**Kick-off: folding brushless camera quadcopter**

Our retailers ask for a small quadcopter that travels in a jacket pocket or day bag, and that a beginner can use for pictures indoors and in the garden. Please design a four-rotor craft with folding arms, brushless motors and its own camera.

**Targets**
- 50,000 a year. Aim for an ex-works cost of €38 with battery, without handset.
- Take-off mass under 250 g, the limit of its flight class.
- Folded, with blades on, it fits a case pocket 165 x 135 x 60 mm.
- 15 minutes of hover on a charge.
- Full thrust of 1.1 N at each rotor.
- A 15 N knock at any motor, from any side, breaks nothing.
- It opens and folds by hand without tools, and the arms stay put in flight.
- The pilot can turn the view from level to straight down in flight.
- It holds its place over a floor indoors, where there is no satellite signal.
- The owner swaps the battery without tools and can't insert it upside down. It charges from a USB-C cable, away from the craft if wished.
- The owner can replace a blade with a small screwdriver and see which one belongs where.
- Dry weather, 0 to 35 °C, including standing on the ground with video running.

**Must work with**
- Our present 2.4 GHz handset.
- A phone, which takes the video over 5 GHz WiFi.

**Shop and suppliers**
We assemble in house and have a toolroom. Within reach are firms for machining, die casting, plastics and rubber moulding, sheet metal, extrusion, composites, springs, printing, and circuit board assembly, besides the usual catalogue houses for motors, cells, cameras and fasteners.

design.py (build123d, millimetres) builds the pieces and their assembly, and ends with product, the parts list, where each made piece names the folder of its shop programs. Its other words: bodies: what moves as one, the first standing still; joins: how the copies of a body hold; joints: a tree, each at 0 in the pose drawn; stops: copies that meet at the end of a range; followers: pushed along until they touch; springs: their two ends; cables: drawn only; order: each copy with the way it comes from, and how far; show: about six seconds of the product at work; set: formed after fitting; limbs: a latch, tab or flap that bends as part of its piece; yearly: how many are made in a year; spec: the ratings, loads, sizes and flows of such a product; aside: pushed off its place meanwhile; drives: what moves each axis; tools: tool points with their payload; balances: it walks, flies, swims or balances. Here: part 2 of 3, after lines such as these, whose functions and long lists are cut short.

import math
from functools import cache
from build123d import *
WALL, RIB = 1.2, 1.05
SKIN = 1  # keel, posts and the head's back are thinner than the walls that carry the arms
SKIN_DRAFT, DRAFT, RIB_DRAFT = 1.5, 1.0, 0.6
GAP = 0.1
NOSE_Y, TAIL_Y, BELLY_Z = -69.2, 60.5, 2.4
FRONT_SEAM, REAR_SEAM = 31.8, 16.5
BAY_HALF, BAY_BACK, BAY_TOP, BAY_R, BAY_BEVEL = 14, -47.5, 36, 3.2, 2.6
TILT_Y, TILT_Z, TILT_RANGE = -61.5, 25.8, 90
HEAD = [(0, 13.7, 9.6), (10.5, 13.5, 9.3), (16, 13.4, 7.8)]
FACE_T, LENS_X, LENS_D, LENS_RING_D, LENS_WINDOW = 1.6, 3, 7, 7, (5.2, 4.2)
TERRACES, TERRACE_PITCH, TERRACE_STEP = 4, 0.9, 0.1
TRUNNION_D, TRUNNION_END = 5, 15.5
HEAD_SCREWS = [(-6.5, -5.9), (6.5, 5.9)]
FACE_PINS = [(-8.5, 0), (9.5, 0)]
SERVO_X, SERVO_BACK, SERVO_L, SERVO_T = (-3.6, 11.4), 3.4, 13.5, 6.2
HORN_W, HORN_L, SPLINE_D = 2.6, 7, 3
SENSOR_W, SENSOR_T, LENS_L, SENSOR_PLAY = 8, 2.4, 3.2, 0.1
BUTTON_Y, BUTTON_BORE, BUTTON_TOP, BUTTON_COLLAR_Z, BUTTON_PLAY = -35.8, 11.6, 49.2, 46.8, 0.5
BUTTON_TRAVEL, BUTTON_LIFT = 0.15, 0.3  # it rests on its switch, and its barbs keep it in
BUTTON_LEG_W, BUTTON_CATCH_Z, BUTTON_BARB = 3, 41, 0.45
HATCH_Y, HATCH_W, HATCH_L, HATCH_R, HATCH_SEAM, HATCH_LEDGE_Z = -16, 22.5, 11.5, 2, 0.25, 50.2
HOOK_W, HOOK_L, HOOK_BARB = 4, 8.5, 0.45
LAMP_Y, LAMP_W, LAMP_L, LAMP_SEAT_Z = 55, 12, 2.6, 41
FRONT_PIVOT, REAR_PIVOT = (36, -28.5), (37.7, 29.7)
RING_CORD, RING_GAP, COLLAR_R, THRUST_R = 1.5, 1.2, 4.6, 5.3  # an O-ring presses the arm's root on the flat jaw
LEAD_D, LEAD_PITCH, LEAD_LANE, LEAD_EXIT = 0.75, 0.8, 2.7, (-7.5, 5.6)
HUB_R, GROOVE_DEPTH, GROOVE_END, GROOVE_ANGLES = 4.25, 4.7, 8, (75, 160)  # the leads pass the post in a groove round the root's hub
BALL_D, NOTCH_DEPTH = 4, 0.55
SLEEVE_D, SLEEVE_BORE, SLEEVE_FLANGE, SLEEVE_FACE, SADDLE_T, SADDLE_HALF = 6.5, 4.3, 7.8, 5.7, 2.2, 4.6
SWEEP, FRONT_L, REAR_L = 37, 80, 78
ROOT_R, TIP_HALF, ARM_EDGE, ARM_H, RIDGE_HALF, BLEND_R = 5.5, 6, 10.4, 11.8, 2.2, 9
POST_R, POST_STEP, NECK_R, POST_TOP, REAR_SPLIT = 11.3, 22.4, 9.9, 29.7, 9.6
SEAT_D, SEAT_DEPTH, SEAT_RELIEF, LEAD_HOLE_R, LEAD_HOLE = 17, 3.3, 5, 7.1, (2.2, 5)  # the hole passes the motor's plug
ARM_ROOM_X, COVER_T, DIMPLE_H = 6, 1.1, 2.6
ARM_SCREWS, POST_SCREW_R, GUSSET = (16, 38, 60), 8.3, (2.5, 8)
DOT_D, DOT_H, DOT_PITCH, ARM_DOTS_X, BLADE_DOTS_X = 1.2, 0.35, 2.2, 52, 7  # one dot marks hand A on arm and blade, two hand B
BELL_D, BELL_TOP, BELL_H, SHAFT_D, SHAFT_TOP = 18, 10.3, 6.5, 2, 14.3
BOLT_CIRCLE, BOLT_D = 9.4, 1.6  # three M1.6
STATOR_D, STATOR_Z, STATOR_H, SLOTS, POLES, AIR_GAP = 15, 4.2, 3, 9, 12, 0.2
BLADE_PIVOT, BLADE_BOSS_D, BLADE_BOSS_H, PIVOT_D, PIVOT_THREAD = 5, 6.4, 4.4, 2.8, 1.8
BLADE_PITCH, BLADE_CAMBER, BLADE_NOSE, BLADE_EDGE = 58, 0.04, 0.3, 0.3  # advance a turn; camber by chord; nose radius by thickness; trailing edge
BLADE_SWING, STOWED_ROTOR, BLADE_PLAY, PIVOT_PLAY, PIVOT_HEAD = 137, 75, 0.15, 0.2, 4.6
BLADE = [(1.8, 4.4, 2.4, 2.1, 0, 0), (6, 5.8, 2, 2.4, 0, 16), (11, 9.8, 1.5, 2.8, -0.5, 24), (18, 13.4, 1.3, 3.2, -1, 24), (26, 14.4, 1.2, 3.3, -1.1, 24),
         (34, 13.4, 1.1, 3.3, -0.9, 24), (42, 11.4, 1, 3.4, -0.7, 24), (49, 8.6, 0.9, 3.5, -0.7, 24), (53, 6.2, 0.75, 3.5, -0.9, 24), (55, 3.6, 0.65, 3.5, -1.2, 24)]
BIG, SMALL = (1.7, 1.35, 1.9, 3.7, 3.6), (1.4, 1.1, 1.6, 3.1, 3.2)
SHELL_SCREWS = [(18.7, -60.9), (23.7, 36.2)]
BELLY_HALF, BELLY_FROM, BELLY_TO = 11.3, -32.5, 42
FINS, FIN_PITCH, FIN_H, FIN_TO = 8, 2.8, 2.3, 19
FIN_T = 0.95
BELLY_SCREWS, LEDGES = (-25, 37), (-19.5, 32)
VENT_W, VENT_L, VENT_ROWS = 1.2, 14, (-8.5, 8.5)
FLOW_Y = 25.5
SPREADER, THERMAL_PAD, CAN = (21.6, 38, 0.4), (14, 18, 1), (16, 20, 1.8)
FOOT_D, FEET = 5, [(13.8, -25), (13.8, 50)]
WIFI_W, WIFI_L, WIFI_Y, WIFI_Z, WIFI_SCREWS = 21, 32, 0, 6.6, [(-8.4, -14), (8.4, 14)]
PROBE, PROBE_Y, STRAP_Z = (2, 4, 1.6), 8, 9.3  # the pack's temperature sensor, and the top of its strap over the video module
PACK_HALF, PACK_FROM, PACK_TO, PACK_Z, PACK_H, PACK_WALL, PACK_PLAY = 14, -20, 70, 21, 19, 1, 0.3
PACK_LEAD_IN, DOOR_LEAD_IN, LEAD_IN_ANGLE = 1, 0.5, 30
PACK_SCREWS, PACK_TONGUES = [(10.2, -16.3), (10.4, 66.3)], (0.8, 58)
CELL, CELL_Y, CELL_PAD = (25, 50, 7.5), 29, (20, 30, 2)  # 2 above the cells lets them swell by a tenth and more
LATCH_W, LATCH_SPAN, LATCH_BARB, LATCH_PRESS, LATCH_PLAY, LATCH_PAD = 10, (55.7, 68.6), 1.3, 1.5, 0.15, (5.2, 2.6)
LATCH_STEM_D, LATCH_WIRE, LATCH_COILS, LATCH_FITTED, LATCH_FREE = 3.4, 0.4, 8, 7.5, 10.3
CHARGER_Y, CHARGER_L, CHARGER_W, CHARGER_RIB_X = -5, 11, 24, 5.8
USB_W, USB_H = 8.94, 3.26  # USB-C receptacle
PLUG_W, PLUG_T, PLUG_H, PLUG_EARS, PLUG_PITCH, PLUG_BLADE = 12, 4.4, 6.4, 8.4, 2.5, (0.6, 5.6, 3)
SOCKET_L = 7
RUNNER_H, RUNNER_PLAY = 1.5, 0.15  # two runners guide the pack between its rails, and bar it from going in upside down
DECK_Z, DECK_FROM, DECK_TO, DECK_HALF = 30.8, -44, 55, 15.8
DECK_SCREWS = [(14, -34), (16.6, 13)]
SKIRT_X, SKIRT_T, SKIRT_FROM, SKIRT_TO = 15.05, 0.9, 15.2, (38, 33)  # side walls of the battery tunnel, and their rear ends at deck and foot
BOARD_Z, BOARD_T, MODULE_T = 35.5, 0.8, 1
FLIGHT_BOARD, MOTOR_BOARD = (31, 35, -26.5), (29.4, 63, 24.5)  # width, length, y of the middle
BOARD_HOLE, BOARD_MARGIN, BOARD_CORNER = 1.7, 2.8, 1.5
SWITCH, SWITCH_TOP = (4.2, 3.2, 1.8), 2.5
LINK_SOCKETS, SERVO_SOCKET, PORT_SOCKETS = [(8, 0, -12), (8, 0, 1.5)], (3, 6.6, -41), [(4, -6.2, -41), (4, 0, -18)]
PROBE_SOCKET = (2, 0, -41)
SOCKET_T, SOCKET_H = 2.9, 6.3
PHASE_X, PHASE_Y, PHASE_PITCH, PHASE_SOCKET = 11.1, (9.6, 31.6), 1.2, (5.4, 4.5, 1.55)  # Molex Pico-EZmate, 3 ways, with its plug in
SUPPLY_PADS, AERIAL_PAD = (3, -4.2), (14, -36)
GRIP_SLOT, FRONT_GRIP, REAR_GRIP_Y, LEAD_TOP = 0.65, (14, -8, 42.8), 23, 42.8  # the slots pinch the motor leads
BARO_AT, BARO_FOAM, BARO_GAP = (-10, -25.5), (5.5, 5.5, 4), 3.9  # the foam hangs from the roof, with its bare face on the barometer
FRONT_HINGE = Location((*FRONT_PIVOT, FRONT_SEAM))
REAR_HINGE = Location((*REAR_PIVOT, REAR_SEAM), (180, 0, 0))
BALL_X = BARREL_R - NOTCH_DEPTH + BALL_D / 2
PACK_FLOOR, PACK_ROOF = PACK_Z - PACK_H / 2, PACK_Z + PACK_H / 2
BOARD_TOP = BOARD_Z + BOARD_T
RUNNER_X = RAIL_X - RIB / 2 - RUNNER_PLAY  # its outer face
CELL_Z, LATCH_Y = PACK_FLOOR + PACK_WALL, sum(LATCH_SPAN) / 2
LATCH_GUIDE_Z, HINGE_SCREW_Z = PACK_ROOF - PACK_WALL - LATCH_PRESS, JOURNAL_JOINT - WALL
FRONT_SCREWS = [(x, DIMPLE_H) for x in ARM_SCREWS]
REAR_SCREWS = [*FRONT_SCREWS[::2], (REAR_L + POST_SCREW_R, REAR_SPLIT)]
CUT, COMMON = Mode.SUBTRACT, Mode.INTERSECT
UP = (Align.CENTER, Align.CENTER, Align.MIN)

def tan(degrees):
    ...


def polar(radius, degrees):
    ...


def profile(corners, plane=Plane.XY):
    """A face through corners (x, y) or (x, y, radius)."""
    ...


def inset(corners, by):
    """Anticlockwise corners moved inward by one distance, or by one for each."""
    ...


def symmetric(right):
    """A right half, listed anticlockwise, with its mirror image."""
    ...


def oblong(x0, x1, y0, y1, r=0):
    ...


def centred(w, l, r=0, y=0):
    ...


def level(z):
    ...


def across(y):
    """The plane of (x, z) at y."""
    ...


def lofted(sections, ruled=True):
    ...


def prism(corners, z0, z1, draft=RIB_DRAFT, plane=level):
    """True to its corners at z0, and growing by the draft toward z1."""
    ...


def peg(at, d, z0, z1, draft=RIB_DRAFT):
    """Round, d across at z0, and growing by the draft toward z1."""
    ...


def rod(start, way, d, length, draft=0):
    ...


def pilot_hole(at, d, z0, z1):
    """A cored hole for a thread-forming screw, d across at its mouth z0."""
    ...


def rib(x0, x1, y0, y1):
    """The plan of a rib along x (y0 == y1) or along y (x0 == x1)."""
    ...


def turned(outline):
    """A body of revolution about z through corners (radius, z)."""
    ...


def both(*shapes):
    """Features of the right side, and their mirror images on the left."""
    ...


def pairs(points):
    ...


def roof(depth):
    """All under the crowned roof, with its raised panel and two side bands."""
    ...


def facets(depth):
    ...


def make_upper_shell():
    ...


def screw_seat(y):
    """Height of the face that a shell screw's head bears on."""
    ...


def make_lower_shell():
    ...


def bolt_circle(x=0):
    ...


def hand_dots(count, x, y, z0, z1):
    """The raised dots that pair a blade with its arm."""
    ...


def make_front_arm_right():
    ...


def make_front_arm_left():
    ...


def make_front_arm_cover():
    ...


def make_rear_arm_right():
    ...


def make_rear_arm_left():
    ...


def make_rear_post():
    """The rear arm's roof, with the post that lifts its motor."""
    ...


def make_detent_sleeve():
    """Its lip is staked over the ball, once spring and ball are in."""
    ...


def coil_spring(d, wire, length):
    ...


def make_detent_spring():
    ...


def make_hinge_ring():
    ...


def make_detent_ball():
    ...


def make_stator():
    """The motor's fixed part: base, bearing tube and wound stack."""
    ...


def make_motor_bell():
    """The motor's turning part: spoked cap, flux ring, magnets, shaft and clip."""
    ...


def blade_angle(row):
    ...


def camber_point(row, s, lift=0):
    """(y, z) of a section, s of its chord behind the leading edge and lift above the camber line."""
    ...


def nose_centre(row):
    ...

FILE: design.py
@cache
def blade():
    """An aerofoil with a round nose and a fine trailing edge, on its pivot boss."""
    r, sections = BLADE_BOSS_D / 2, []
    for row in BLADE:
        thick, slope = row[2], blade_angle(row) - math.degrees(3.5 * BLADE_CAMBER)
        nose = lambda degrees: nose_centre(row) + Vector(*polar(BLADE_NOSE * thick, slope + degrees))
        with BuildSketch(Plane.YZ.offset(row[0])) as section:
            with BuildLine():
                ThreePointArc(nose(-75), nose(0), nose(75))
                for side in (1, -1):
                    skin = [camber_point(row, s, side * t / 2) for s, t in ((0.38, thick), (0.8, 0.68 * thick + 0.32 * BLADE_EDGE), (1, BLADE_EDGE))]
                    Spline(nose(75 * side), *skin, tangents=[polar(1, slope + 165 * side), skin[2] - skin[1]])
                Line(camber_point(row, 1, BLADE_EDGE / 2), camber_point(row, 1, -BLADE_EDGE / 2))
            make_face()
        sections.append(section.sketch.face())
    with BuildPart() as body:
        loft(sections)
        revolve(profile([(0, 0), (r - 0.7, 0), (r, 0.7), (r, BLADE_BOSS_H - 0.7), (r - 0.7, BLADE_BOSS_H), (0, BLADE_BOSS_H)], Plane.XZ.rotated((0, 0, 180))), Axis.Z)
        Hole((PIVOT_D + PIVOT_PLAY) / 2)
    return body.part


def blade_dots(count):
    back = camber_point(BLADE[1], 0.5, BLADE[1][2] / 2).Y
    return hand_dots(count, BLADE_DOTS_X, 0, back - 0.6, back + DOT_H + 0.1)


def make_blade_a():
    with BuildPart() as body:
        add([blade(), *blade_dots(1)])
    return body.part


def make_blade_b():
    with BuildPart() as body:
        add([blade(), *blade_dots(2)])
        mirror(about=Plane.XZ, mode=Mode.REPLACE)
    return body.part


def cross_recess(d, top):
    return [Pos(0, 0, top) * Rot(0, 0, a) * prism([(-0.3 * d, 0.1), (-0.1 * d, -0.2 * d), (0.1 * d, -0.2 * d), (0.3 * d, 0.1)], -0.06 * d, 0.06 * d, 0, across) for a in (0, 90)]


def make_blade_screw():
    top = BLADE_BOSS_H + BLADE_PLAY
    with BuildPart() as screw:
        revolve(profile([(0, -PIVOT_THREAD), (BOLT_D / 2, -PIVOT_THREAD), (BOLT_D / 2, 0), (PIVOT_D / 2, 0), (PIVOT_D / 2, top),
                         (PIVOT_HEAD / 2, top), (PIVOT_HEAD / 2, top + 0.9, 0.4), (0, top + 0.9)], Plane.XZ), Axis.Z)
        add(cross_recess(PIVOT_HEAD, top + 0.9), mode=CUT)
    return screw.part


def pan_screw(d, length, head, height, point):
    with BuildPart() as screw:
        revolve(profile([(0, -length), (d / 2 - point[0], -length), (d / 2, point[1] - length), (d / 2, 0), (head / 2, 0), (head / 2, height, 0.45 * height), (0, height)], Plane.XZ), Axis.Z)
        add(cross_recess(head, height), mode=CUT)
    return screw.part


def make_shell_screw():
    return pan_screw(BIG[0], 6, 3.2, 1.4, (0.7, 1.36))


def make_small_screw():
    return pan_screw(SMALL[0], 4, 2.7, 1.15, (0.55, 1.12))


def make_long_screw():
    return pan_screw(SMALL[0], 5, 2.7, 1.15, (0.55, 1.12))


def make_motor_screw():
    return pan_screw(BOLT_D, 4, 3.2, 1.3, (0.2, 0.2))


# ---- Camera head, about the tilt axis, looking toward -y
def head_outline(half_w, half_h, depth=0):
    return inset(symmetric([(half_w - 1.2, -half_h, 0.42 * half_h), (half_w + 0.25, 0, 2 * half_h), (half_w - 1.2, half_h, 0.42 * half_h)]), depth)


def head_front(depth):
    rows = [(-0.5 * bool(depth), *HEAD[0][1:]), HEAD[1], (HEAD[2][0] - depth * 0.9, HEAD[2][1], HEAD[2][2] + depth * 0.25)]
    return lofted([profile(head_outline(w, h, depth), across(-ahead)) for ahead, w, h in rows])


def head_back(depth):
    with BuildPart() as back:
        with BuildSketch(Plane.XZ) as half:
            add(profile(head_outline(*HEAD[0][1:], depth)))
            split(bisect_by=Plane.XZ, keep=Keep.BOTTOM)
        revolve(half.sketch, Axis.X, -180)
    return back.part


def head_axle():
    """The plain trunnion on the left, and the hole for the servo's spline on the right."""
    start = HEAD[0][1] - WALL + 0.3
    return rod((-start, 0, 0), (-1, 0, 0), TRUNNION_D, TRUNNION_END - start), rod((SERVO_X[1], 0, 0), (1, 0, 0), SPLINE_D + 0.5, 4)


def servo_cradle(y_tip, y_root):
    """Ribs above, below and beside the servo's case."""
    z, end = SERVO_T / 2 + GAP, SERVO_X[0] - GAP
    ribs = [rib(x, x, *sorted((s * z, s * 10))) for x in (SERVO_X[0] + 1.2, SERVO_X[1] - 1.9) for s in (1, -1)]
    return [prism(plan, y_tip, y_root, 0.5, across) for plan in (*ribs, oblong(end - RIB, end, -1.5, 1.5))]


@cache
def make_camera_front():
    _, pilot, _, _, boss = SMALL
    face, (trunnion, spline_hole) = -HEAD[2][0], head_axle()
    with BuildPart() as inside:
        add(servo_cradle(-3, face))
        add([rod((x, 0, z), (0, -1, 0), boss, 16, 0.5) for x, z in HEAD_SCREWS])
        add([prism(rib(x, x, *sorted((z, 2 * z))), -0.5, face, 0.5, across) for x, z in HEAD_SCREWS])
        # The camera's square holder stops on a collar, and four ribs keep it level
        z, seat = (SENSOR_W + SENSOR_PLAY) / 2, face + LENS_L
        add(rod((LENS_X, seat, 0), (0, -1, 0), LENS_D + GAP + 2 * RIB, LENS_L, 0.5))
        add([prism(rib(x, x, *sorted((s * z, s * 10))), seat + SENSOR_T - 0.3, face, 0.5, across) for x in (LENS_X - 2.8, LENS_X + 2.8) for s in (1, -1)])
        add(head_front(WALL / 2), mode=COMMON)
    with BuildPart() as front:
        add(head_front(0))
        add(head_front(WALL), mode=CUT)
        add([inside.part, trunnion])
        split(bisect_by=Plane.XZ)
        add([spline_hole, rod((LENS_X, face, 0), (0, 1, 0), LENS_D + GAP, LENS_L + 0.1, 0.5), *(rod((x, face, z), (0, 1, 0), 1.5, 2) for x, z in FACE_PINS)], mode=CUT)
        add([rod((x, 0, z), (0, -1, 0), pilot, 5.5, -0.55) for x, z in HEAD_SCREWS], mode=CUT)
    return front.part


def head_wells():
    """Screw wells and the cable slot in the back of the head."""
    return [*(rod((x, WALL, z), (0, 1, 0), SMALL[3], 10, 0.5) for x, z in HEAD_SCREWS), prism(oblong(-1.5, 6.5, -1.4, 1.4, 1), 6, 11, DRAFT, across)]


@cache
def make_camera_back():
    _, _, clear, well, _ = SMALL
    trunnion, spline_hole = head_axle()
    with BuildPart() as inside:
        add([rod((x, 0, z), (0, 1, 0), well + 2.1, 10, 0.5) for x, z in HEAD_SCREWS])
        add([prism(oblong(x - 1.6, x + 1.6, *sorted((z, 2 * z))), 0, 10, 0.5, across) for x, z in HEAD_SCREWS])
        # Two ribs back the servo against a knock on the face
        add([prism(rib(x, x, -2, 2), SERVO_BACK + GAP, 10, 0.5, across) for x in (SERVO_X[0] + 0.5, SERVO_X[1] - 3)])
        add(head_back(WALL / 2), mode=COMMON)
    with BuildPart() as back:
        add(head_back(0))
        add(head_back(SKIN), mode=CUT)
        add([inside.part, trunnion])
        split(bisect_by=Plane.XZ, keep=Keep.BOTTOM)
        add([spline_hole, *head_wells(), *(rod((x, 0, z), (0, 1, 0), clear, 2) for x, z in HEAD_SCREWS)], mode=CUT)
    return back.part


def make_faceplate():
    back, w, h = -HEAD[2][0], *HEAD[2][1:]
    front = back - FACE_T
    with BuildPart() as plate:
        loft([profile(head_outline(w, h), across(back)), profile(head_outline(w, h, 0.2), across(front))], ruled=True)
        # Shallow steps run round the face, and a ring round the lens
        for k in range(1, TERRACES + 1):
            add(prism(head_outline(w - 0.4 - k * TERRACE_PITCH, h - 0.3 - k * TERRACE_PITCH * 0.6), front + k * TERRACE_STEP, front - 0.1, 15, across), mode=CUT)
        floor = front + TERRACES * TERRACE_STEP
        add(rod((LENS_X, floor + TERRACE_STEP, 0), (0, -1, 0), LENS_RING_D, 1, 15), mode=CUT)
        half_w, half_h = (v / 2 for v in LENS_WINDOW)
        add(prism(oblong(LENS_X - half_w, LENS_X + half_w, -half_h, half_h, half_h - 0.3), back, front, 5, across), mode=CUT)
        add([rod((x, back, z), (0, 1, 0), 1.4, 1) for x, z in FACE_PINS])
    return plate.part


def make_camera_lens():
    """Along z from the sensor's holder."""
    r = LENS_D / 2
    with BuildPart() as lens:
        with BuildSketch(Plane.XZ):
            with BuildLine():
                Polyline((0, LENS_L + 0.5), (0, 0), (r, 0), (r, LENS_L), (1.9, LENS_L))
                RadiusArc((1.9, LENS_L), (0, LENS_L + 0.5), -3.9)
            make_face()
        revolve(axis=Axis.Z)
    return lens.part


def make_camera_sensor():
    with BuildPart() as sensor:
        extrude(profile(centred(SENSOR_W, SENSOR_W, 0.6)), SENSOR_T, dir=(0, 0, -1))
    return sensor.part


def make_flow_camera():
    with BuildPart() as camera:
        Cylinder(LENS_D / 2, LENS_L, align=UP)
        extrude(profile(centred(SENSOR_W, SENSOR_W, 0.6), level(LENS_L)), SENSOR_T)
    return camera.part


def make_servo_case():
    with BuildPart() as case:
        extrude(profile(oblong(SERVO_BACK - SERVO_L, SERVO_BACK, -SERVO_T / 2, SERVO_T / 2, 0.6), Plane.YZ.offset(SERVO_X[0])), SERVO_X[1] - SERVO_X[0])
        add(rod((SERVO_X[1] - 3, 0, 0), (1, 0, 0), SPLINE_D + 0.06, 3), mode=CUT)
    return case.part


def make_servo_output():
    with BuildPart() as output:
        add(rod((SERVO_X[1] - 3, 0, 0), (1, 0, 0), SPLINE_D, TRUNNION_END - SERVO_X[1] + 3))
        with BuildSketch(Plane.YZ.offset(BAY_HALF)):
            Circle(TRUNNION_D / 2)
            Rectangle(HORN_W, HORN_L, align=(Align.CENTER, Align.MAX))
        extrude(amount=TRUNNION_END - BAY_HALF)
    return output.part


# ---- Fittings of the roof and the belly, in the body's frame
def make_power_button():
    """It snaps into its well from above: two barbed legs keep it in, and it can't fall past the well's ledge."""
    r, foot, under = (BUTTON_BORE - BUTTON_PLAY) / 2, BOARD_TOP + SWITCH_TOP, BUTTON_TOP - WALL
    catch, barb = BUTTON_CATCH_Z - BUTTON_LIFT, BUTTON_BORE / 2 + BUTTON_BARB - 0.05
    leg = turned([(r - 1.25, under + 0.1), (r - 1.05, catch - 1.7), (r - 0.1, catch - 1.7), (barb, catch - 0.4), (barb, catch), (r + 0.01, catch), (r - 0.09, under + 0.1)])
    with BuildPart() as button:
        revolve(profile([(0, foot), (1, foot), (1.15, under), (r - 0.05, under), (r - 0.07, BUTTON_TOP, 0.4), (0, BUTTON_TOP)], Plane.XZ), Axis.Z)
        add(leg & prism(centred(20, BUTTON_LEG_W), catch - 2, BUTTON_TOP))
    return button.part


def make_hatch():
    x, catch = HATCH_W / 2 - HATCH_SEAM, HATCH_LEDGE_Z - HOOK_L - 0.05
    hook = [(x - 1.15, HATCH_LEDGE_Z + 0.3), (x - 0.95, catch - 2), (x - 0.1, catch - 2), (x + 0.1 + HOOK_BARB, catch - 0.7), (x + 0.1 + HOOK_BARB, catch - 0.4),
            (x + 0.07, catch), (x - 0.02, HATCH_LEDGE_Z + 0.3)]  # ramped both ways, so that it can be prised off
    with BuildPart() as hatch:
        add(prism(centred(2 * x, HATCH_L - 2 * HATCH_SEAM, HATCH_R - HATCH_SEAM, HATCH_Y), HATCH_LEDGE_Z, 54, -DRAFT))
        add(roof(0), mode=COMMON)
        with BuildPart(mode=Mode.PRIVATE) as leg:
            extrude(profile(hook, across(HATCH_Y)), HOOK_W, both=True)
            add(prism(centred(30, HOOK_W, 0, HATCH_Y), catch - 2.5, 54), mode=COMMON)
        add(both(leg.part))
    return hatch.part


def make_tail_lens():
    with BuildPart() as lens:
        add(prism(centred(LAMP_W, LAMP_L, 1, LAMP_Y), LAMP_SEAT_Z, 54, -RIB_DRAFT))
        add(facets(0), mode=COMMON)
        add(prism(centred(LAMP_W + 2, LAMP_L + 2, 1, LAMP_Y), LAMP_SEAT_Z - WALL, LAMP_SEAT_Z, -DRAFT))
    return lens.part


def make_belly_cover():
    _, pilot, _, _, boss = SMALL
    floor, foot = BELLY_Z + WALL, BELLY_Z - FIN_H
    fin_x = [(k - (FINS - 1) / 2) * FIN_PITCH for k in range(FINS)]
    with BuildPart() as fins:
        add([prism(oblong(x - FIN_T / 2, x + FIN_T / 2, BELLY_FROM + 1.5, FIN_TO), foot, BELLY_Z, 2) for x in fin_x])
        add(prism(centred(4.4, 4.4, 0, BELLY_SCREWS[0]), BELLY_Z, 0, 2), mode=CUT)
    with BuildPart() as cover:
        add(prism(inset(oblong(-BELLY_HALF, BELLY_HALF, BELLY_FROM, BELLY_TO, 2), GAP), BELLY_Z, floor, -DRAFT))
        add([fins.part, *(peg(at, boss, WIFI_Z, floor) for at in WIFI_SCREWS), peg((0, FLOW_Y), LENS_D + 2.1, floor + LENS_L, floor)])
        # The flow camera's square body stops on its collar, between two cheeks that square it to the airframe
        x = (SENSOR_W + SENSOR_PLAY) / 2
        add(both(prism(oblong(x, x + RIB, FLOW_Y - 3.6, FLOW_Y + 3.6), floor + LENS_L + 1.6, floor)))
        add([prism(centred(VENT_W, VENT_L, 0.4, y), BELLY_Z, floor, 2).moved(Pos(x + FIN_PITCH / 2, 0)) for x in fin_x[1:-2] for y in VENT_ROWS], mode=CUT)
        add([peg((0, FLOW_Y), LENS_D + GAP, floor, floor + LENS_L + 0.1, 0.5), peg((0, FLOW_Y), 4, floor, BELLY_Z, 25)], mode=CUT)
        add([*(pilot_hole(at, pilot, WIFI_Z, BELLY_Z + 0.7) for at in WIFI_SCREWS), *(peg((0, y), BIG[2], BELLY_Z, floor, 0) for y in BELLY_SCREWS)], mode=CUT)
    return cover.part


def make_video_module():
    with BuildPart() as module:
        extrude(profile(centred(WIFI_W, WIFI_L, 1)), MODULE_T)
        with Locations(*WIFI_SCREWS):
            Hole(SMALL[2] / 2)
        extrude(profile(centred(*CAN[:2], 0.5)), CAN[2], dir=(0, 0, -1))  # shield can
        with Locations((4, 2.5 - WIFI_L / 2, MODULE_T), (0, WIFI_L / 2 - 2.5, MODULE_T), (-3.8, 2.5 - WIFI_L / 2, MODULE_T)):
            Box(5.6, 3, 1.6, align=UP)  # sockets
    return module.part


def spreader_outline():
    """Two notches fit round the bosses of the video module."""
    (w, l, _), (x, y), r = SPREADER, WIFI_SCREWS[1], SMALL[4] / 2 + 0.2
    half = [(w / 2, -l / 2, 1), (w / 2, y - r, 0.5), (x - r, y - r, r - 0.1), (x - r, y + r, r - 0.1), (w / 2, y + r, 0.5), (w / 2, l / 2, 1)]
    return [*half, *((-u, -v, radius) for u, v, radius in half)]


def make_heat_spreader():
    with BuildPart() as spreader:
        extrude(profile(spreader_outline()), SPREADER[2])
    return spreader.part


def make_thermal_pad():
    with BuildPart() as pad:
        Box(*THERMAL_PAD, align=UP)
    return pad.part


def make_pack_sensor():
    with BuildPart() as sensor:
        Box(*PROBE, align=UP)
    return sensor.part


def make_foot():
    with BuildPart() as foot:
        revolve(profile([(0, 0), (0, -BELLY_Z), (FOOT_D / 2 - 0.4, -BELLY_Z, 0.4), (FOOT_D / 2, 0)], Plane.XZ), Axis.Z)
    return foot.part


# ---- Deck and boards
def board_holes(board):
    w, l, y = board
    return pairs([(w / 2 - BOARD_MARGIN, y + s * (l / 2 - BOARD_MARGIN)) for s in (-1, 1)])


PLUG_Y = PACK_FROM - PACK_PLAY - PLUG_T / 2
DECK_WINDOWS = [(19, 4.4, -39.9), (19, 6, -30.2), (11, 18, PLUG_Y + 6.8), (20, 24, 10), (20, 26, 38.5)]  # width, length, y


def deck_skirt():
    """It keeps a rear motor's leads, which go slack as their arm folds, out of the battery's way."""
    half, lean = SKIRT_T / 2, (DECK_Z - PACK_FLOOR) * tan(0.5)
    root = oblong(SKIRT_X - half - lean, SKIRT_X + half + lean, SKIRT_FROM, SKIRT_TO[0])
    foot = oblong(SKIRT_X - half, SKIRT_X + half, SKIRT_FROM + lean, SKIRT_TO[1])
    return lofted([profile(root, level(DECK_Z)), profile(foot, level(PACK_FLOOR))])


def make_deck():
    _, pilot, _, _, boss = SMALL
    top, plug_top = DECK_Z + WALL, PACK_Z + PLUG_H / 2
    studs, ears = board_holes(FLIGHT_BOARD) + board_holes(MOTOR_BOARD), pairs([(PLUG_EARS, PLUG_Y)])
    with BuildPart() as deck:
        with BuildSketch(level(DECK_Z)):
            add(profile(oblong(-DECK_HALF, DECK_HALF, DECK_FROM, DECK_TO + 0.6, 2)))
            with Locations(*pairs(DECK_SCREWS)):
                Circle(2)
                Circle(BIG[2] / 2, mode=CUT)
            add([profile(centred(w, l, 2, y)) for w, l, y in DECK_WINDOWS], mode=CUT)
            # Fingers that grip the rear motors' leads
            x, y = DECK_HALF + GRIP_SLOT, REAR_GRIP_Y
            add(both(profile([(DECK_HALF - 1, y - 3.6), (x + WALL, y - 3.6, 0.8), (x + WALL, y + 2.6), (x + 0.5, y + 2.6), (x, y + 1.6), (x, y - 1.9), (DECK_HALF - 1, y - 1.9)])))
        extrude(amount=WALL)
        add([peg(at, boss, BOARD_Z, top) for at in studs])
        add(both(prism(oblong(studs[4][0] - WALL / 2, studs[4][0] + WALL / 2, studs[4][1], studs[6][1]), top + 1.4, top, DRAFT)))
        # A rib takes the thumb's force under the button, and two forks grip the front motors' leads
        add(prism(oblong(-12, 12, BUTTON_Y - 0.7, BUTTON_Y + 0.7), BOARD_Z, top))
        x, y, z = FRONT_GRIP
        add(both(prism(oblong(x - 1.6, x + 1.6, y - 0.55, y + 0.55), z + 2.4, top) - prism(oblong(x - GRIP_SLOT / 2, x + GRIP_SLOT / 2, y - 1, y + 1), z - 1.5, z + 3)))
        # Below: the skirts, the posts of the battery plug, and the rib that backs it
        add(both(deck_skirt()))
        add([peg(at, boss, plug_top, DECK_Z) for at in ears])
        add(prism(oblong(-4.5, 4.5, PLUG_Y - PLUG_T / 2 - WALL, PLUG_Y - PLUG_T / 2 - GAP), PACK_Z - 1, DECK_Z, 0.5))
        add([*(pilot_hole(at, pilot, BOARD_Z, DECK_Z + 1) for at in studs), *(pilot_hole(at, pilot, plug_top, plug_top + 5) for at in ears)], mode=CUT)
    return deck.part


def bare_board(board):
    w, l, y = board
    with BuildPart() as bare:
        with BuildSketch():
            with Locations((0, y)):
                RectangleRounded(w, l, BOARD_CORNER)
            with Locations(*board_holes(board)):
                Circle(BOARD_HOLE / 2, mode=CUT)
        extrude(amount=BOARD_T)
    return bare.part


def make_flight_board():
    return bare_board(FLIGHT_BOARD)


def make_motor_board():
    return bare_board(MOTOR_BOARD)


def make_socket(ways):
    """JST SH, 1.0 pitch, top entry, with its keyed plug."""
    with BuildPart() as socket:
        Box(ways + 2, SOCKET_T, 4.25, align=UP)
        Box(ways + 1, SOCKET_T - 0.5, SOCKET_H, align=UP)
    return socket.part


def make_motor_socket():
    with BuildPart() as socket:
        Box(*PHASE_SOCKET, align=UP)
    return socket.part


def make_power_switch():
    with BuildPart() as switch:
        Box(*SWITCH, align=UP)
        with Locations((0, 0, 0.8)):
            Cylinder(1.15, 1, align=UP, mode=CUT)
    return switch.part


def make_switch_plunger():
    with BuildPart() as plunger:
        with Locations((0, 0, 0.8 + BUTTON_TRAVEL)):
            Cylinder(1.1, SWITCH_TOP - 0.8 - BUTTON_TRAVEL, align=UP)
    return plunger.part


def foam_pad(size):
    with BuildPart() as pad:
        extrude(profile(centred(*size[:2], 1)), size[2])
    return pad.part


def make_barometer_foam():
    return foam_pad(BARO_FOAM)


def make_cell_pad():
    return foam_pad(CELL_PAD)


def blade_row(feature):
    return [Pos((k - 1.5) * PLUG_PITCH, 0, 0) * feature for k in range(4)]


def make_battery_plug():
    with BuildPart() as plug:
        Box(PLUG_W, PLUG_T, PLUG_H)
        with BuildSketch(level(PLUG_H / 2)):
            SlotCenterToCenter(2 * PLUG_EARS, PLUG_T - 0.4)
            with Locations(*pairs([(PLUG_EARS, 0)])):
                Circle(SMALL[2] / 2, mode=CUT)
        extrude(amount=-WALL)
        (w, l, h), y = PLUG_BLADE, PLUG_T / 2
        add(blade_row(lofted([profile(centred(w - tip, h - 2 * tip), across(y + along)) for along, tip in ((0, 0), (l - 0.7, 0), (l, 0.4))])))
    return plug.part


# ---- Battery, in the body's frame
def make_battery_socket():
    w, l, h = PLUG_BLADE
    with BuildPart() as socket:
        Box(PLUG_W, SOCKET_L, PLUG_H, align=(Align.CENTER, Align.MIN, Align.CENTER))
        add(blade_row(lofted([profile(centred(w + 0.02 + mouth, h + 0.6 + mouth), across(along)) for along, mouth in ((0, 0.8), (0.7, 0), (l - PACK_WALL, 0))])), mode=CUT)
    return socket.part


def pack_body(side, depth):
    """The upper (1) or lower (-1) half of the case; its nose is bevelled all round, to find the doorway."""
    run, top = PACK_LEAD_IN / tan(LEAD_IN_ANGLE), PACK_H / 2
    plan = symmetric([(PACK_HALF - PACK_LEAD_IN, PACK_FROM), (PACK_HALF, PACK_FROM + run), (PACK_HALF, PACK_TO, 2)])
    bevel = [(PACK_FROM + run + 1 / tan(LEAD_IN_ANGLE), top + 1), (PACK_FROM - run, top - 2 * PACK_LEAD_IN)]
    elevation = [*((y, PACK_Z + z) for y, z in bevel), *((y, PACK_Z - z) for y, z in bevel[::-1]), (PACK_TO + 5, PACK_Z - top - 1), (PACK_TO + 5, PACK_Z + top + 1)]
    with BuildPart() as body:
        add(prism(inset(plan, depth), PACK_Z, PACK_Z + side * (top - depth), -RIB_DRAFT))
        extrude(profile(inset(elevation, depth), Plane.YZ), 20, both=True, mode=COMMON)
    return body.part


def pack_ports():
    """The flared window for the plug's blades, and the charging port in the right side."""
    w, h = 2 * PLUG_PITCH - 0.4, PLUG_BLADE[2] / 2 + 0.5
    window = oblong(-w, w, PACK_Z - h, PACK_Z + h, 0.6)
    usb_w, usb_h = USB_W / 2 + 0.15, USB_H / 2 + 0.15
    return [lofted([profile(inset(window, -grow), across(PACK_FROM + along)) for along, grow in ((-0.3, 0.6), (0.6, 0), (PACK_WALL + 0.3, 0))]),
            prism(oblong(CHARGER_Y - usb_w, CHARGER_Y + usb_w, PACK_Z - usb_h, PACK_Z + usb_h, usb_h - 0.2), PACK_HALF - PACK_WALL - 0.3, PACK_HALF + 1, 0, Plane.YZ.offset)]


def pack_tongues():
    """Four tongues on the tray's wall reach into the lid and locate it."""
    inner, root = PACK_HALF - PACK_WALL - 0.05, PACK_FLOOR + PACK_WALL / 2
    tongue = lambda y, top, out: prism(oblong(inner - RIB, inner + out, y, y + 2.4), top, root)
    return both(*(tongue(y, *size) for y in PACK_TONGUES for size in ((PACK_Z + 1.5, 0), (PACK_Z, 0.4))))


def pack_half(side, *features):
    """A half of the case with its ribs. A bulkhead shuts the room of cells and module off from the latch's."""
    inner, root = PACK_FROM + PACK_WALL, PACK_Z + side * PACK_H / 2
    board = PACK_Z - USB_H / 2 - MODULE_T * (side < 0)
    behind_socket, bulkhead = inner + SOCKET_L + RIB / 2 + GAP, CELL_Y + CELL[1] / 2 + RIB / 2 + 0.25
    with BuildPart() as inside:
        add(both(prism(rib(3.2, 3.2, inner - 0.5, behind_socket), PACK_Z + side * PLUG_H / 2, root),
                 prism(rib(CHARGER_RIB_X, CHARGER_RIB_X, behind_socket, CHARGER_Y + 3), board, root)))
        add([prism(rib(-PLUG_W / 2 - 1, PLUG_W / 2 + 1, behind_socket, behind_socket), PACK_Z + side * 2, root), prism(rib(-PACK_HALF, PACK_HALF, bulkhead, bulkhead), PACK_Z, root), *features])
        add(pack_body(side, PACK_WALL / 2), mode=COMMON)
    with BuildPart() as half:
        add(pack_body(side, 0))
        add(pack_body(side, PACK_WALL), mode=CUT)
        add(inside.part)
        add(pack_ports(), mode=CUT)
    return half.part


def runner():
    """Pointed at its nose, in plan and in side view."""
    y0, run, tip = PACK_FROM + 3, RUNNER_H / tan(LEAD_IN_ANGLE), PACK_FLOOR - RUNNER_H
    x0, x1 = RUNNER_X - RIB, RUNNER_X
    plan = [(x0 + 0.2, y0), (x1 - 0.35, y0), (x1, y0 + run), (x1, TAIL_Y), (x0, TAIL_Y), (x0, y0 + run)]
    return prism(plan, PACK_FLOOR, tip, -RIB_DRAFT) & prism([(y0 - 0.3, PACK_FLOOR + 0.1), (y0 + run + 0.3, tip - 0.1), (TAIL_Y + 1, tip - 0.1), (TAIL_Y + 1, PACK_FLOOR + 0.1)], 0, PACK_HALF, 0, Plane.YZ.offset)


def make_battery_tray():
    _, pilot, _, _, boss = SMALL
    inner, cell_stop, bore = PACK_FROM + PACK_WALL, CELL_Y - CELL[1] / 2 - RIB / 2 - 0.25, LATCH_STEM_D + 2 * LATCH_PLAY
    cheeks = both(prism(oblong(PLUG_W / 2 + GAP, PLUG_W / 2 + GAP + RIB, inner - 0.5, inner + SOCKET_L + 0.5), PACK_Z - 2, PACK_FLOOR))
    with BuildPart() as tray:
        add(pack_half(-1, *cheeks, prism(rib(-PACK_HALF, PACK_HALF, cell_stop, cell_stop), CELL_Z + 2.4, PACK_FLOOR), *(peg(at, boss, PACK_Z, PACK_FLOOR) for at in pairs(PACK_SCREWS))))
        add([*pack_tongues(), *both(runner()), peg((0, LATCH_Y), bore + 2.2, LATCH_GUIDE_Z, CELL_Z)])
        add([peg((0, LATCH_Y), bore - 0.15, CELL_Z, LATCH_GUIDE_Z + 0.1, 0.5), *(pilot_hole(at, pilot, PACK_Z, PACK_Z - 4.8) for at in pairs(PACK_SCREWS))], mode=CUT)
    return tray.part


def lid_openings():
    """The latch's window and the screw wells."""
    window = inset(oblong(-LATCH_W / 2, LATCH_W / 2, *LATCH_SPAN, 1), -LATCH_PLAY)
    return [prism(window, PACK_ROOF - PACK_WALL, PACK_ROOF + 1), *(peg(at, SMALL[3], PACK_Z + COVER_T, PACK_ROOF + 1, 0.5) for at in pairs(PACK_SCREWS))]


def make_battery_lid():
    _, _, clear, well, _ = SMALL
    with BuildPart() as lid:
        add(pack_half(1, *(peg(at, well + 2.4, PACK_Z, PACK_ROOF) for at in pairs(PACK_SCREWS))))
        add([*lid_openings(), *(peg(at, clear, PACK_Z, PACK_Z + 2, 0) for at in pairs(PACK_SCREWS))], mode=CUT)
    return lid.part


LATCH_CATCH = TAIL_Y - WALL - (PACK_ROOF + LATCH_BARB - REAR_SEAM) * tan(SKIN_DRAFT) - 0.15
LATCH_FLANGE_Z = PACK_ROOF - 2 * PACK_WALL


def latch_body(depth):
    """The latch's cap, with the thumb pad at its rear."""
    (y0, y1), (length, height), w = LATCH_SPAN, LATCH_PAD, LATCH_W / 2
    cap = prism(inset(oblong(-w, w, y0, y1, 1), depth), LATCH_FLANGE_Z - bool(depth), PACK_ROOF - depth, -RIB_DRAFT)
    return cap + prism(inset(oblong(0.1 - w, w - 0.1, y1 - length, y1 - 0.1, 1), depth), PACK_ROOF - depth, PACK_ROOF + height - depth, -5)


def make_battery_latch():
    """A sprung slide: its barb stands inside the tail wall, and its flanges stop under the lid."""
    (y0, y1), w = LATCH_SPAN, LATCH_W / 2
    barb = [(y0 + 0.1, PACK_ROOF), (LATCH_CATCH, PACK_ROOF), (LATCH_CATCH, PACK_ROOF + LATCH_BARB), (LATCH_CATCH - 0.5, PACK_ROOF + LATCH_BARB)]
    with BuildPart() as latch:
        add([latch_body(0), prism(oblong(-w - 1.3, w + 1.3, y0 + 1.5, y1 - 1.5), LATCH_FLANGE_Z, PACK_ROOF - PACK_WALL, -RIB_DRAFT)])
        add(latch_body(PACK_WALL), mode=CUT)
        extrude(profile(barb, Plane.YZ), w - 1, both=True)
        add(peg((0, LATCH_Y), LATCH_STEM_D - 0.15, CELL_Z + LATCH_FITTED, PACK_ROOF - PACK_WALL / 2, 0.5))
        add([prism(centred(LATCH_W - 3, 0.8, 0.3, y1 - LATCH_PAD[0] / 2 + k * 1.5), PACK_ROOF + LATCH_PAD[1] + 0.3, PACK_ROOF + LATCH_PAD[1], 10) for k in (-1, 0, 1)])
    return latch.part


def make_latch_spring():
    return coil_spring(LATCH_STEM_D, LATCH_WIRE, LATCH_FITTED)


def make_cell():
    # A foil pouch, without its sealed rim and tabs
    with BuildPart() as cell:
        Box(*CELL, align=UP)
        fillet(cell.edges().filter_by(Axis.Y), 1.5)
    return cell.part


def make_charging_module():
    """With its port toward x."""
    mouth, side = PACK_HALF - 0.1, Plane.YZ.offset
    with BuildPart() as module:
        with Locations((0, 0, -USB_H / 2 - MODULE_T)):
            Box(CHARGER_W, CHARGER_L, MODULE_T, align=UP)
        add(prism(centred(USB_W, USB_H, 1.3), mouth - 7.3, mouth, 0, side))
        add(prism(centred(USB_W - 0.6, USB_H - 0.7, 1), mouth - 6.2, mouth, 0, side), mode=CUT)
        add(prism(centred(6.7, 0.7), mouth - 6.2, mouth - 1.7, 0, side))
        with Locations((-9, -2.5, -USB_H / 2), (-9, 2.5, -USB_H / 2)):
            Box(4, 4, 1.8, align=UP)  # charger's coil and protection switch
    return module.part

# ---- Places
LIMBS = {"front left": (-1, -1), "front right": (1, -1), "rear left": (-1, 1), "rear right": (1, 1)}  # side, end


def arm_place(side, end):
    (x, y), z = (FRONT_PIVOT, FRONT_SEAM) if end < 0 else (REAR_PIVOT, REAR_SEAM)
    return Location((side * x, y, z - ARM_H / 2), 90 - side * (90 - end * SWEEP))


def motor_place(side, end):
    length, rim = (FRONT_L, ARM_EDGE) if end < 0 else (REAR_L, POST_TOP)
    return arm_place(side, end) * Pos(length, 0, rim - SEAT_DEPTH)


def detent_place(side, end, x):
    """On the detent's axis, x inboard of the hinge, with z pointing inboard."""
    return Pos(arm_place(side, end).position + Vector(-side * x, 0, ARM_H / 2)) * Rot(0, -side * 90, 0)


def blade_places(motor):
    return [motor * Rot(0, 0, a) * Pos(BLADE_PIVOT, 0, BELL_TOP) for a in (0, 180)]


ARMS, MOTORS = ([place(*limb) for limb in LIMBS.values()] for place in (arm_place, motor_place))
TILT = Pos(0, TILT_Y, TILT_Z)
FLIP, AHEAD, ASTERN = Rot(180, 0, 0), Rot(90, 0, 0), Rot(-90, 0, 0)
LENS_PLACE = TILT * Pos(LENS_X, LENS_L - HEAD[2][0], 0) * AHEAD
SWITCH_PLACE = Pos(0, BUTTON_Y, BOARD_TOP)

if __name__ == "__main__":
    shell_screw, small_screw, long_screw, motor_screw, blade_screw = make_shell_screw(), make_small_screw(), make_long_screw(), make_motor_screw(), make_blade_screw()
    arm_cover, post, sleeve, spring, ball = make_front_arm_cover(), make_rear_post(), make_detent_sleeve(), make_detent_spring(), make_detent_ball()
    stator, bell, blade_a, blade_b, hinge_ring, motor_socket = make_stator(), make_motor_bell(), make_blade_a(), make_blade_b(), make_hinge_ring(), make_motor_socket()
    foot, cell, link_socket, port_socket = make_foot(), make_cell(), make_socket(8), make_socket(4)
    assembly = Compound(children=[
        Pos() * make_lower_shell(),  # Lower shell-1
        Pos() * make_upper_shell(),  # Upper shell-1
        *[Pos(x, y, screw_seat(y)) * FLIP * shell_screw for x, y in pairs(SHELL_SCREWS)],  # Shell screw
        *[Pos(arm.position) * Pos(0, 0, ARM_H / 2 + HINGE_SCREW_Z) * FLIP * shell_screw for arm in ARMS],  # Hinge screw
        *[arm * Pos(0, 0, ARM_H / 2 - end * (ARM_H + RING_GAP) / 2) * hinge_ring for arm, (_, end) in zip(ARMS, LIMBS.values())],  # Hinge ring
        Pos() * make_hatch(),  # Hatch-1
        Pos(0, BUTTON_Y) * make_power_button(),  # Power button-1
        Pos() * make_tail_lens(),  # Tail lens-1
        Pos() * make_deck(),  # Deck-1
        *[Pos(*at, DECK_Z + WALL) * shell_screw for at in pairs(DECK_SCREWS)],  # Deck screw
        Pos(0, PLUG_Y, PACK_Z) * make_battery_plug(),  # Battery plug-1
        *[Pos(*at, PACK_Z + PLUG_H / 2 - WALL) * FLIP * long_screw for at in pairs([(PLUG_EARS, PLUG_Y)])],  # Plug screw
        Pos(0, 0, BOARD_Z) * make_flight_board(),  # Flight board-1
        Pos(0, 0, BOARD_Z) * make_motor_board(),  # Motor board-1
        *[Pos(*at, BOARD_TOP) * small_screw for board in (FLIGHT_BOARD, MOTOR_BOARD) for at in board_holes(board)],  # Board screw
        SWITCH_PLACE * make_power_switch(),  # Power switch-1
        SWITCH_PLACE * make_switch_plunger(),  # Switch plunger-1
        *[Pos(x, y, BOARD_TOP) * link_socket for _, x, y in LINK_SOCKETS],  # Link socket
        *[Pos(x, y, BOARD_TOP) * port_socket for _, x, y in PORT_SOCKETS],  # Port socket
        Pos(*SERVO_SOCKET[1:], BOARD_TOP) * make_socket(SERVO_SOCKET[0]),  # Servo socket-1
        Pos(*PROBE_SOCKET[1:], BOARD_TOP) * make_socket(PROBE_SOCKET[0]),  # Sensor socket-1
        *[Pos(side * PHASE_X, PHASE_Y[end > 0], BOARD_TOP) * motor_socket for side, end in LIMBS.values()],  # Motor socket
        Pos(*BARO_AT, BOARD_TOP + BARO_GAP - BARO_FOAM[2]) * make_barometer_foam(),  # Barometer foam-1
        Pos() * make_belly_cover(),  # Belly cover-1
        *[Pos(0, y, BELLY_Z) * FLIP * shell_screw for y in BELLY_SCREWS],  # Belly screw
        Pos(0, WIFI_Y, BELLY_Z + WALL) * make_heat_spreader(),  # Heat spreader-1
        Pos(0, WIFI_Y, BELLY_Z + WALL + SPREADER[2]) * make_thermal_pad(),  # Thermal pad-1
        Pos(0, WIFI_Y, WIFI_Z) * make_video_module(),  # Video module-1
        *[Pos(*at, WIFI_Z + MODULE_T) * small_screw for at in WIFI_SCREWS],  # Board screw
        Pos(0, FLOW_Y, BELLY_Z + WALL) * make_flow_camera(),  # Flow camera-1
        Pos(0, PROBE_Y, STRAP_Z) * make_pack_sensor(),  # Pack sensor-1
        *[Pos(*at, BELLY_Z) * foot for at in pairs(FEET)],  # Foot
        TILT * make_camera_front(),  # Camera front-1
        TILT * make_camera_back(),  # Camera back-1
        TILT * make_faceplate(),  # Faceplate-1
        *[TILT * Pos(x, WALL, z) * ASTERN * long_screw for x, z in HEAD_SCREWS],  # Camera screw
        LENS_PLACE * make_camera_lens(),  # Camera lens-1
        LENS_PLACE * make_camera_sensor(),  # Camera sensor-1
        TILT * make_servo_case(),  # Servo case-1
        TILT * make_servo_output(),  # Servo output-1
        ARMS[0] * make_front_arm_left(),  # Front arm left-1
        ARMS[1] * make_front_arm_right(),  # Front arm right-1
        *[arm * arm_cover for arm in ARMS[:2]],  # Front arm cover
        ARMS[2] * make_rear_arm_left(),  # Rear arm left-1
        ARMS[3] * make_rear_arm_right(),  # Rear arm right-1
        *[arm * post for arm in ARMS[2:]],  # Rear post
        *[arm * Pos(x, 0, z - COVER_T) * FLIP * long_screw for k, arm in enumerate(ARMS) for x, z in (FRONT_SCREWS, REAR_SCREWS)[k // 2]],  # Arm screw
        *[detent_place(*limb, SLEEVE_FACE) * sleeve for limb in LIMBS.values()],  # Detent sleeve
        *[detent_place(*limb, BALL_X + BALL_D / 2) * spring for limb in LIMBS.values()],  # Detent spring
        *[detent_place(*limb, BALL_X) * ball for limb in LIMBS.values()],  # Detent ball
        *[m * Pos(*at, -WALL) * FLIP * motor_screw for m in MOTORS for at in bolt_circle()],  # Motor screw
        *[m * stator for m in MOTORS],  # Stator
        *[m * bell for m in MOTORS],  # Motor bell
        *[place * Pos(0, 0, BLADE_PLAY / 2) * blade_a for m in MOTORS[::3] for place in blade_places(m)],  # Blade A
        *[place * Pos(0, 0, BLADE_PLAY / 2) * blade_b for m in MOTORS[1:3] for place in blade_places(m)],  # Blade B
        *[place * blade_screw for m in MOTORS for place in blade_places(m)],  # Blade screw
        Pos() * make_battery_tray(),  # Battery tray-1
        Pos() * make_battery_lid(),  # Battery lid-1
        *[Pos(*at, PACK_Z + COVER_T) * long_screw for at in pairs(PACK_SCREWS)],  # Battery screw
        Pos() * make_battery_latch(),  # Battery latch-1
        Pos(0, LATCH_Y, CELL_Z) * make_latch_spring(),  # Latch spring-1
        *[Pos(0, CELL_Y, CELL_Z + k * CELL[2]) * cell for k in range(2)],  # Cell
        Pos(0, CELL_Y, CELL_Z + 2 * CELL[2]) * make_cell_pad(),  # Cell pad-1
        Pos(0, PACK_FROM + PACK_WALL, PACK_Z) * make_battery_socket(),  # Battery socket-1
        Pos(0, CHARGER_Y, PACK_Z) * make_charging_module(),  # Charging module-1
    ])


# ---- Wiring
def xyz(v):
    return [round(c, 3) for c in Vector(v)]


def cable(d, finish, corners, radius=None):
    """A cable along corners (body, point), rounded to a radius of three diameters or more."""
    points, radius = [Vector(p) for _, p in corners], radius or 3.3 * d
    ways = [(b - a).normalized() for a, b in zip(points, points[1:])]
    through = [(corners[0][0], points[0], ways[0])]
    for (body, _), here, before, after in zip(corners[1:], points[1:], ways, ways[1:]):
        reach = max(radius * tan(before.get_angle(after) / 2), 0.3)
        through += [(body, here - before * reach, before), (body, here + after * reach, after)]
    through.append((corners[-1][0], points[-1], ways[-1]))
    return {"d": d, "finish": finish, "through": [[body, xyz(p), xyz(way)] for body, p, way in through]}


def phase_lead(name, k):
    """Lead k (-1, 0, 1) of a motor: from its coil along the arm, round the hinge's hub and through a free loop to its plug."""
    side, end = LIMBS[name]
    arm, place, length = f"{name} arm", arm_place(1, end), FRONT_L if end < 0 else REAR_L
    seat, off, lane = motor_place(1, end).position.Z - place.position.Z, k * LEAD_PITCH, -end * LEAD_LANE
    groove = ARM_H / 2 + end * (ARM_H / 2 - GROOVE_DEPTH + LEAD_PITCH + 0.45) + off
    low, run = (3.6 + off, 4.6 + off) if end < 0 else (6 + off, 6.4 + off)
    down, (x, y) = length - LEAD_HOLE_R + 0.3, polar(HUB_R + LEAD_D, 98)
    inside = [(down, end * off, seat + STATOR_Z), (down, end * off, low), (ARM_SCREWS[2] + 3, lane, run), (ARM_SCREWS[0] - 1, lane, run), (GROOVE_END + 1.5, lane, groove), (x, -end * y, groove)]
    (x, y, _), z = ((FRONT_HINGE if end < 0 else REAR_HINGE) * Pos(*LEAD_EXIT)).position, place.position.Z + groove
    plug = Vector(PHASE_X - k * PHASE_PITCH, PHASE_Y[end > 0] - PHASE_SOCKET[1] / 2, BOARD_TOP + 0.9)
    if end < 0:
        rise, (grip_x, grip_y, grip_z) = DECK_HALF + 5 + off, FRONT_GRIP
        loop = [(rise, y, z), (rise, y, grip_z - off), (grip_x, grip_y - 7, grip_z - off), (grip_x, grip_y + 3, grip_z - off), (plug.X, plug.Y - 2.6, grip_z - off)]
    else:
        grip = (DECK_HALF + GRIP_SLOT / 2, REAR_GRIP_Y - off)
        loop = [(x - 5, y, z), (*grip, z), (*grip, LEAD_TOP), (plug.X, plug.Y - 2.6, LEAD_TOP)]
    corners = [*((arm, (place * Pos(p)).position) for p in inside), *(("body", Vector(p)) for p in ((x, y, z), *loop, plug - Vector(0, 2.6), plug))]
    return cable(LEAD_D, "black plastic", [(body, (side * p.X, p.Y, p.Z)) for body, p in corners], 3.1 * LEAD_D)


def harness(colours, corners):
    """Cores side by side along x, at the pitch of their plug."""
    return [cable(0.7, f"{colour} plastic", [(body, Vector(p) + Vector(k - (len(colours) - 1) / 2, 0, 0)) for body, p in corners]) for k, colour in enumerate(colours)]


def on(body, *points):
    return [(body, p) for p in points]


def plug_top(socket, rise=0):
    return socket[1], socket[2], BOARD_TOP + SOCKET_H + rise


BEHIND_BAY, IN_BAY, MODULE_TOP = BAY_BACK + WALL + 1, BAY_BACK - 1.4, WIFI_Z + MODULE_T + 0.8
VIDEO_PORT = PORT_SOCKETS[0]
BELLY_SLACK = [(BEHIND_BAY, 12), (-39, 12), (-39, 27), (-33, 27), (-33, 10)]  # lets the belly cover out far enough to be unplugged
VIDEO_WAY = [(BAY_BACK + 1, BOARD_TOP + SOCKET_H + 2.8), (BAY_BACK + 1, 39), (BEHIND_BAY, 34), *BELLY_SLACK]
CELL_END, CHARGER_TOP = CELL_Y - CELL[1] / 2, PACK_Z - USB_H / 2
# Rails:
#   PACK  7.4 V: cells (13.5 A) > protection module (trips at 25 A, so only on a short) > socket > plug (14 A) > two 20 AWG leads > load switch on the motor board
#   VBAT  7.4 V, 10.7 A peak, behind the load switch: four bridges at 2.5 A, and 0.7 A through a resettable fuse and the link to the flight board
#   5 V   1 A: step-down converter on the flight board, switched by the controller > servo, video module, accessory port
#   3.3 V 0.15 A on each board: linear regulators on VBAT > controllers, inertial chip, barometer, radio
# Each motor: three 28 AWG leads and a keyed plug, which sets their order, to its own bridge, whose controller reads its back-EMF and its shunt, and holds it to 2.5 A; its command comes by the link
# Tilt servo: three-way lead from the flight board. Both cameras: flat cables to the video module, which has a four-way lead from the flight board
# Pack sensor: two-way lead to the flight board, whose controller throttles the video from 50 degrees and, with the motors stopped, switches the 5 V off at 55. A reading out of range counts as hot
# Power button: its switch is wired through the link to the on/off chip of the load switch. A press closes that; held for 1.5 s, it cuts the drives and all rails without software
# The battery plug's leads are soldered to the motor board on the bench, and all else is plugged before the roof goes on. The two aerials end free
cables = [
    *(phase_lead(name, k) for name in LIMBS for k in (-1, 0, 1)),
    *(cable(1.5, colour, on("body", (x, PLUG_Y, PACK_Z + PLUG_H / 2), (x, PLUG_Y, BOARD_Z - 1.9), (x, SUPPLY_PADS[1] - 4, BOARD_Z - 1.9), (x, SUPPLY_PADS[1], BOARD_Z - 0.7)))
      for x, colour in ((SUPPLY_PADS[0], "red plastic"), (-SUPPLY_PADS[0], "black plastic"))),
    *harness(["red", "orange", "white", "yellow", "green", "blue", "black", "black"],
             on("body", plug_top(LINK_SOCKETS[0]), plug_top(LINK_SOCKETS[0], 3.2), plug_top(LINK_SOCKETS[1], 3.2), plug_top(LINK_SOCKETS[1]))),
    *harness(["orange", "red", "brown"], on("camera", (5, TILT_Y + SERVO_BACK, TILT_Z), (5, IN_BAY, TILT_Z))
             + on("body", (5, IN_BAY, 36), (SERVO_SOCKET[1], IN_BAY + 2, plug_top(SERVO_SOCKET, 3)[2]), plug_top(SERVO_SOCKET, 3), plug_top(SERVO_SOCKET))),
    cable(0.3, "#b8742a plastic", on("camera", (LENS_X, TILT_Y - 11, TILT_Z - SENSOR_W / 2), (LENS_X, TILT_Y - 11, TILT_Z - 5.5), (1.5, TILT_Y + 3, TILT_Z - 5.5), (1.5, TILT_Y + 6, TILT_Z), (1.5, IN_BAY, TILT_Z))
          + on("body", (1.5, IN_BAY, 39), (1.5, BEHIND_BAY, 39), *((4, y, z) for y, z in BELLY_SLACK), (4, -22, MODULE_TOP), (4, 1 - WIFI_L / 2, MODULE_TOP))),
    cable(0.3, "#b8742a plastic", on("body", (0, FLOW_Y - SENSOR_W / 2, MODULE_TOP), (0, WIFI_L / 2 - 1, MODULE_TOP))),
    *harness(["white", "yellow", "black", "red"],
             on("body", plug_top(VIDEO_PORT), plug_top(VIDEO_PORT, 2.8), *((VIDEO_PORT[1], y, z) for y, z in VIDEO_WAY), (-3.8, -22, MODULE_TOP), (-3.8, 1 - WIFI_L / 2, MODULE_TOP))),
    cable(0.8, "grey plastic", on("body", (9.5, -10, WIFI_Z + MODULE_T + 0.4), (9.5, -30, MODULE_TOP), (9.5, -42, 14), (9.5, -42, 28))),  # video aerial
    cable(0.6, "white plastic", on("body", (*AERIAL_PAD, BOARD_TOP), (*AERIAL_PAD, 42), (11, -60, 41))),  # control aerial
    # The pack sensor's lead passes over the video module and up behind the camera bay
    *harness(["white", "black"],
             on("body", plug_top(PROBE_SOCKET), plug_top(PROBE_SOCKET, 2.4), (0, BAY_BACK + 1, plug_top(PROBE_SOCKET, 2.4)[2]), (0, BAY_BACK + 1, 39), (0, BEHIND_BAY, 34),
                (0, BEHIND_BAY, STRAP_Z + PROBE[2] / 2), (0, PROBE_Y - PROBE[1] / 2, STRAP_Z + PROBE[2] / 2))),
    # Both tabs of each cell go to the module, which joins them in series and feeds the socket; no lead passes the pouches
    *(cable(1.5, colour, on("battery", (x, CELL_END, CELL_Z + (k + 0.5) * CELL[2]), (x, CHARGER_Y + 3, CHARGER_TOP - MODULE_T * (1 - k))))
      for x, k, colour in ((3.5, 1, "red plastic"), (-3.5, 1, "white plastic"), (8.5, 0, "white plastic"), (-8.5, 0, "black plastic"))),
    *(cable(1.5, colour, on("battery", (x, CHARGER_Y - 2, CHARGER_TOP), (x, PACK_FROM + PACK_WALL + SOCKET_L, PACK_Z)))
      for x, colour in ((PLUG_PITCH, "red plastic"), (-PLUG_PITCH, "black plastic"))),
]


# ---- Product
def copies(piece, *numbers):
    return [f"{piece}-{n}" for n in numbers]


def run_of(piece, k, count):
    """The count copies that belong to limb k."""
    return copies(piece, *range(count * k + 1, count * (k + 1) + 1))


def put(pieces, way=None, travel=30):
    return {"put": [pieces] if isinstance(pieces, str) else pieces, **({"from": xyz(way), "travel": travel} if way else {})}


def moulded(folder, material="ABS", finish="#4b4c4e plastic"):
    return {"folder": folder, "material": material, "finish": finish}


def bought(name, material, finish, grams, **more):
    return {"bought": name, "material": material, "finish": finish, "grams": grams, **more}


def stowed(name):
    """A rotor turned across its arm, with both blades laid back toward the hinge."""
    return {f"{name} rotor": STOWED_ROTOR, f"{name} blade 1": 90, f"{name} blade 2": -90}


def tapped(at, z0, z1):
    return {"male": False, "d": BOLT_D, "pitch": 0.35, "from": [*at, z1], "to": [*at, z0]}


ABOVE, BELOW, FORE, AFT = (0, 0, 1), (0, 0, -1), (0, -1, 0), (0, 1, 0)
bodies = {
    "body": [],
    "camera": ["Camera front-1", "Camera back-1", "Faceplate-1", *copies("Camera screw", 1, 2), "Camera lens-1", "Camera sensor-1", "Servo case-1"],
    "battery": ["Battery tray-1", "Battery lid-1", *copies("Battery screw", 1, 2, 3, 4), *copies("Cell", 1, 2), "Cell pad-1", "Battery socket-1", "Charging module-1", "Latch spring-1"],
    "button": ["Power button-1"], "plunger": ["Switch plunger-1"], "latch": ["Battery latch-1"],
}
joins = [
    ["Hatch-1", "Upper shell-1", "snap"], ["Tail lens-1", "Upper shell-1", "glue"], ["Flow camera-1", "Belly cover-1", "glue"],
    # Feet, foam and thermal pad have one adhesive face, and the cells and the heat spreader are taped
    *([foot, "Lower shell-1", "glue"] for foot in copies("Foot", 1, 2, 3, 4)), ["Barometer foam-1", "Upper shell-1", "glue"], ["Heat spreader-1", "Belly cover-1", "glue"],
    ["Thermal pad-1", "Heat spreader-1", "glue"], ["Pack sensor-1", "Lower shell-1", "glue"],
    ["Cell-1", "Battery tray-1", "glue"], ["Cell-2", "Cell-1", "glue"], ["Cell pad-1", "Cell-2", "glue"],
    *([part, "Flight board-1", "solder"] for part in ("Power switch-1", "Link socket-1", "Port socket-1", "Port socket-2", "Servo socket-1", "Sensor socket-1")),
    *([part, "Motor board-1", "solder"] for part in ("Link socket-2", *copies("Motor socket", 1, 2, 3, 4))),
    ["Faceplate-1", "Camera front-1", "glue"], ["Camera lens-1", "Camera front-1", "glue"], ["Servo case-1", "Camera front-1", "glue"],
    ["Battery socket-1", "Battery tray-1", "glue"], ["Charging module-1", "Battery tray-1", "glue"],
]
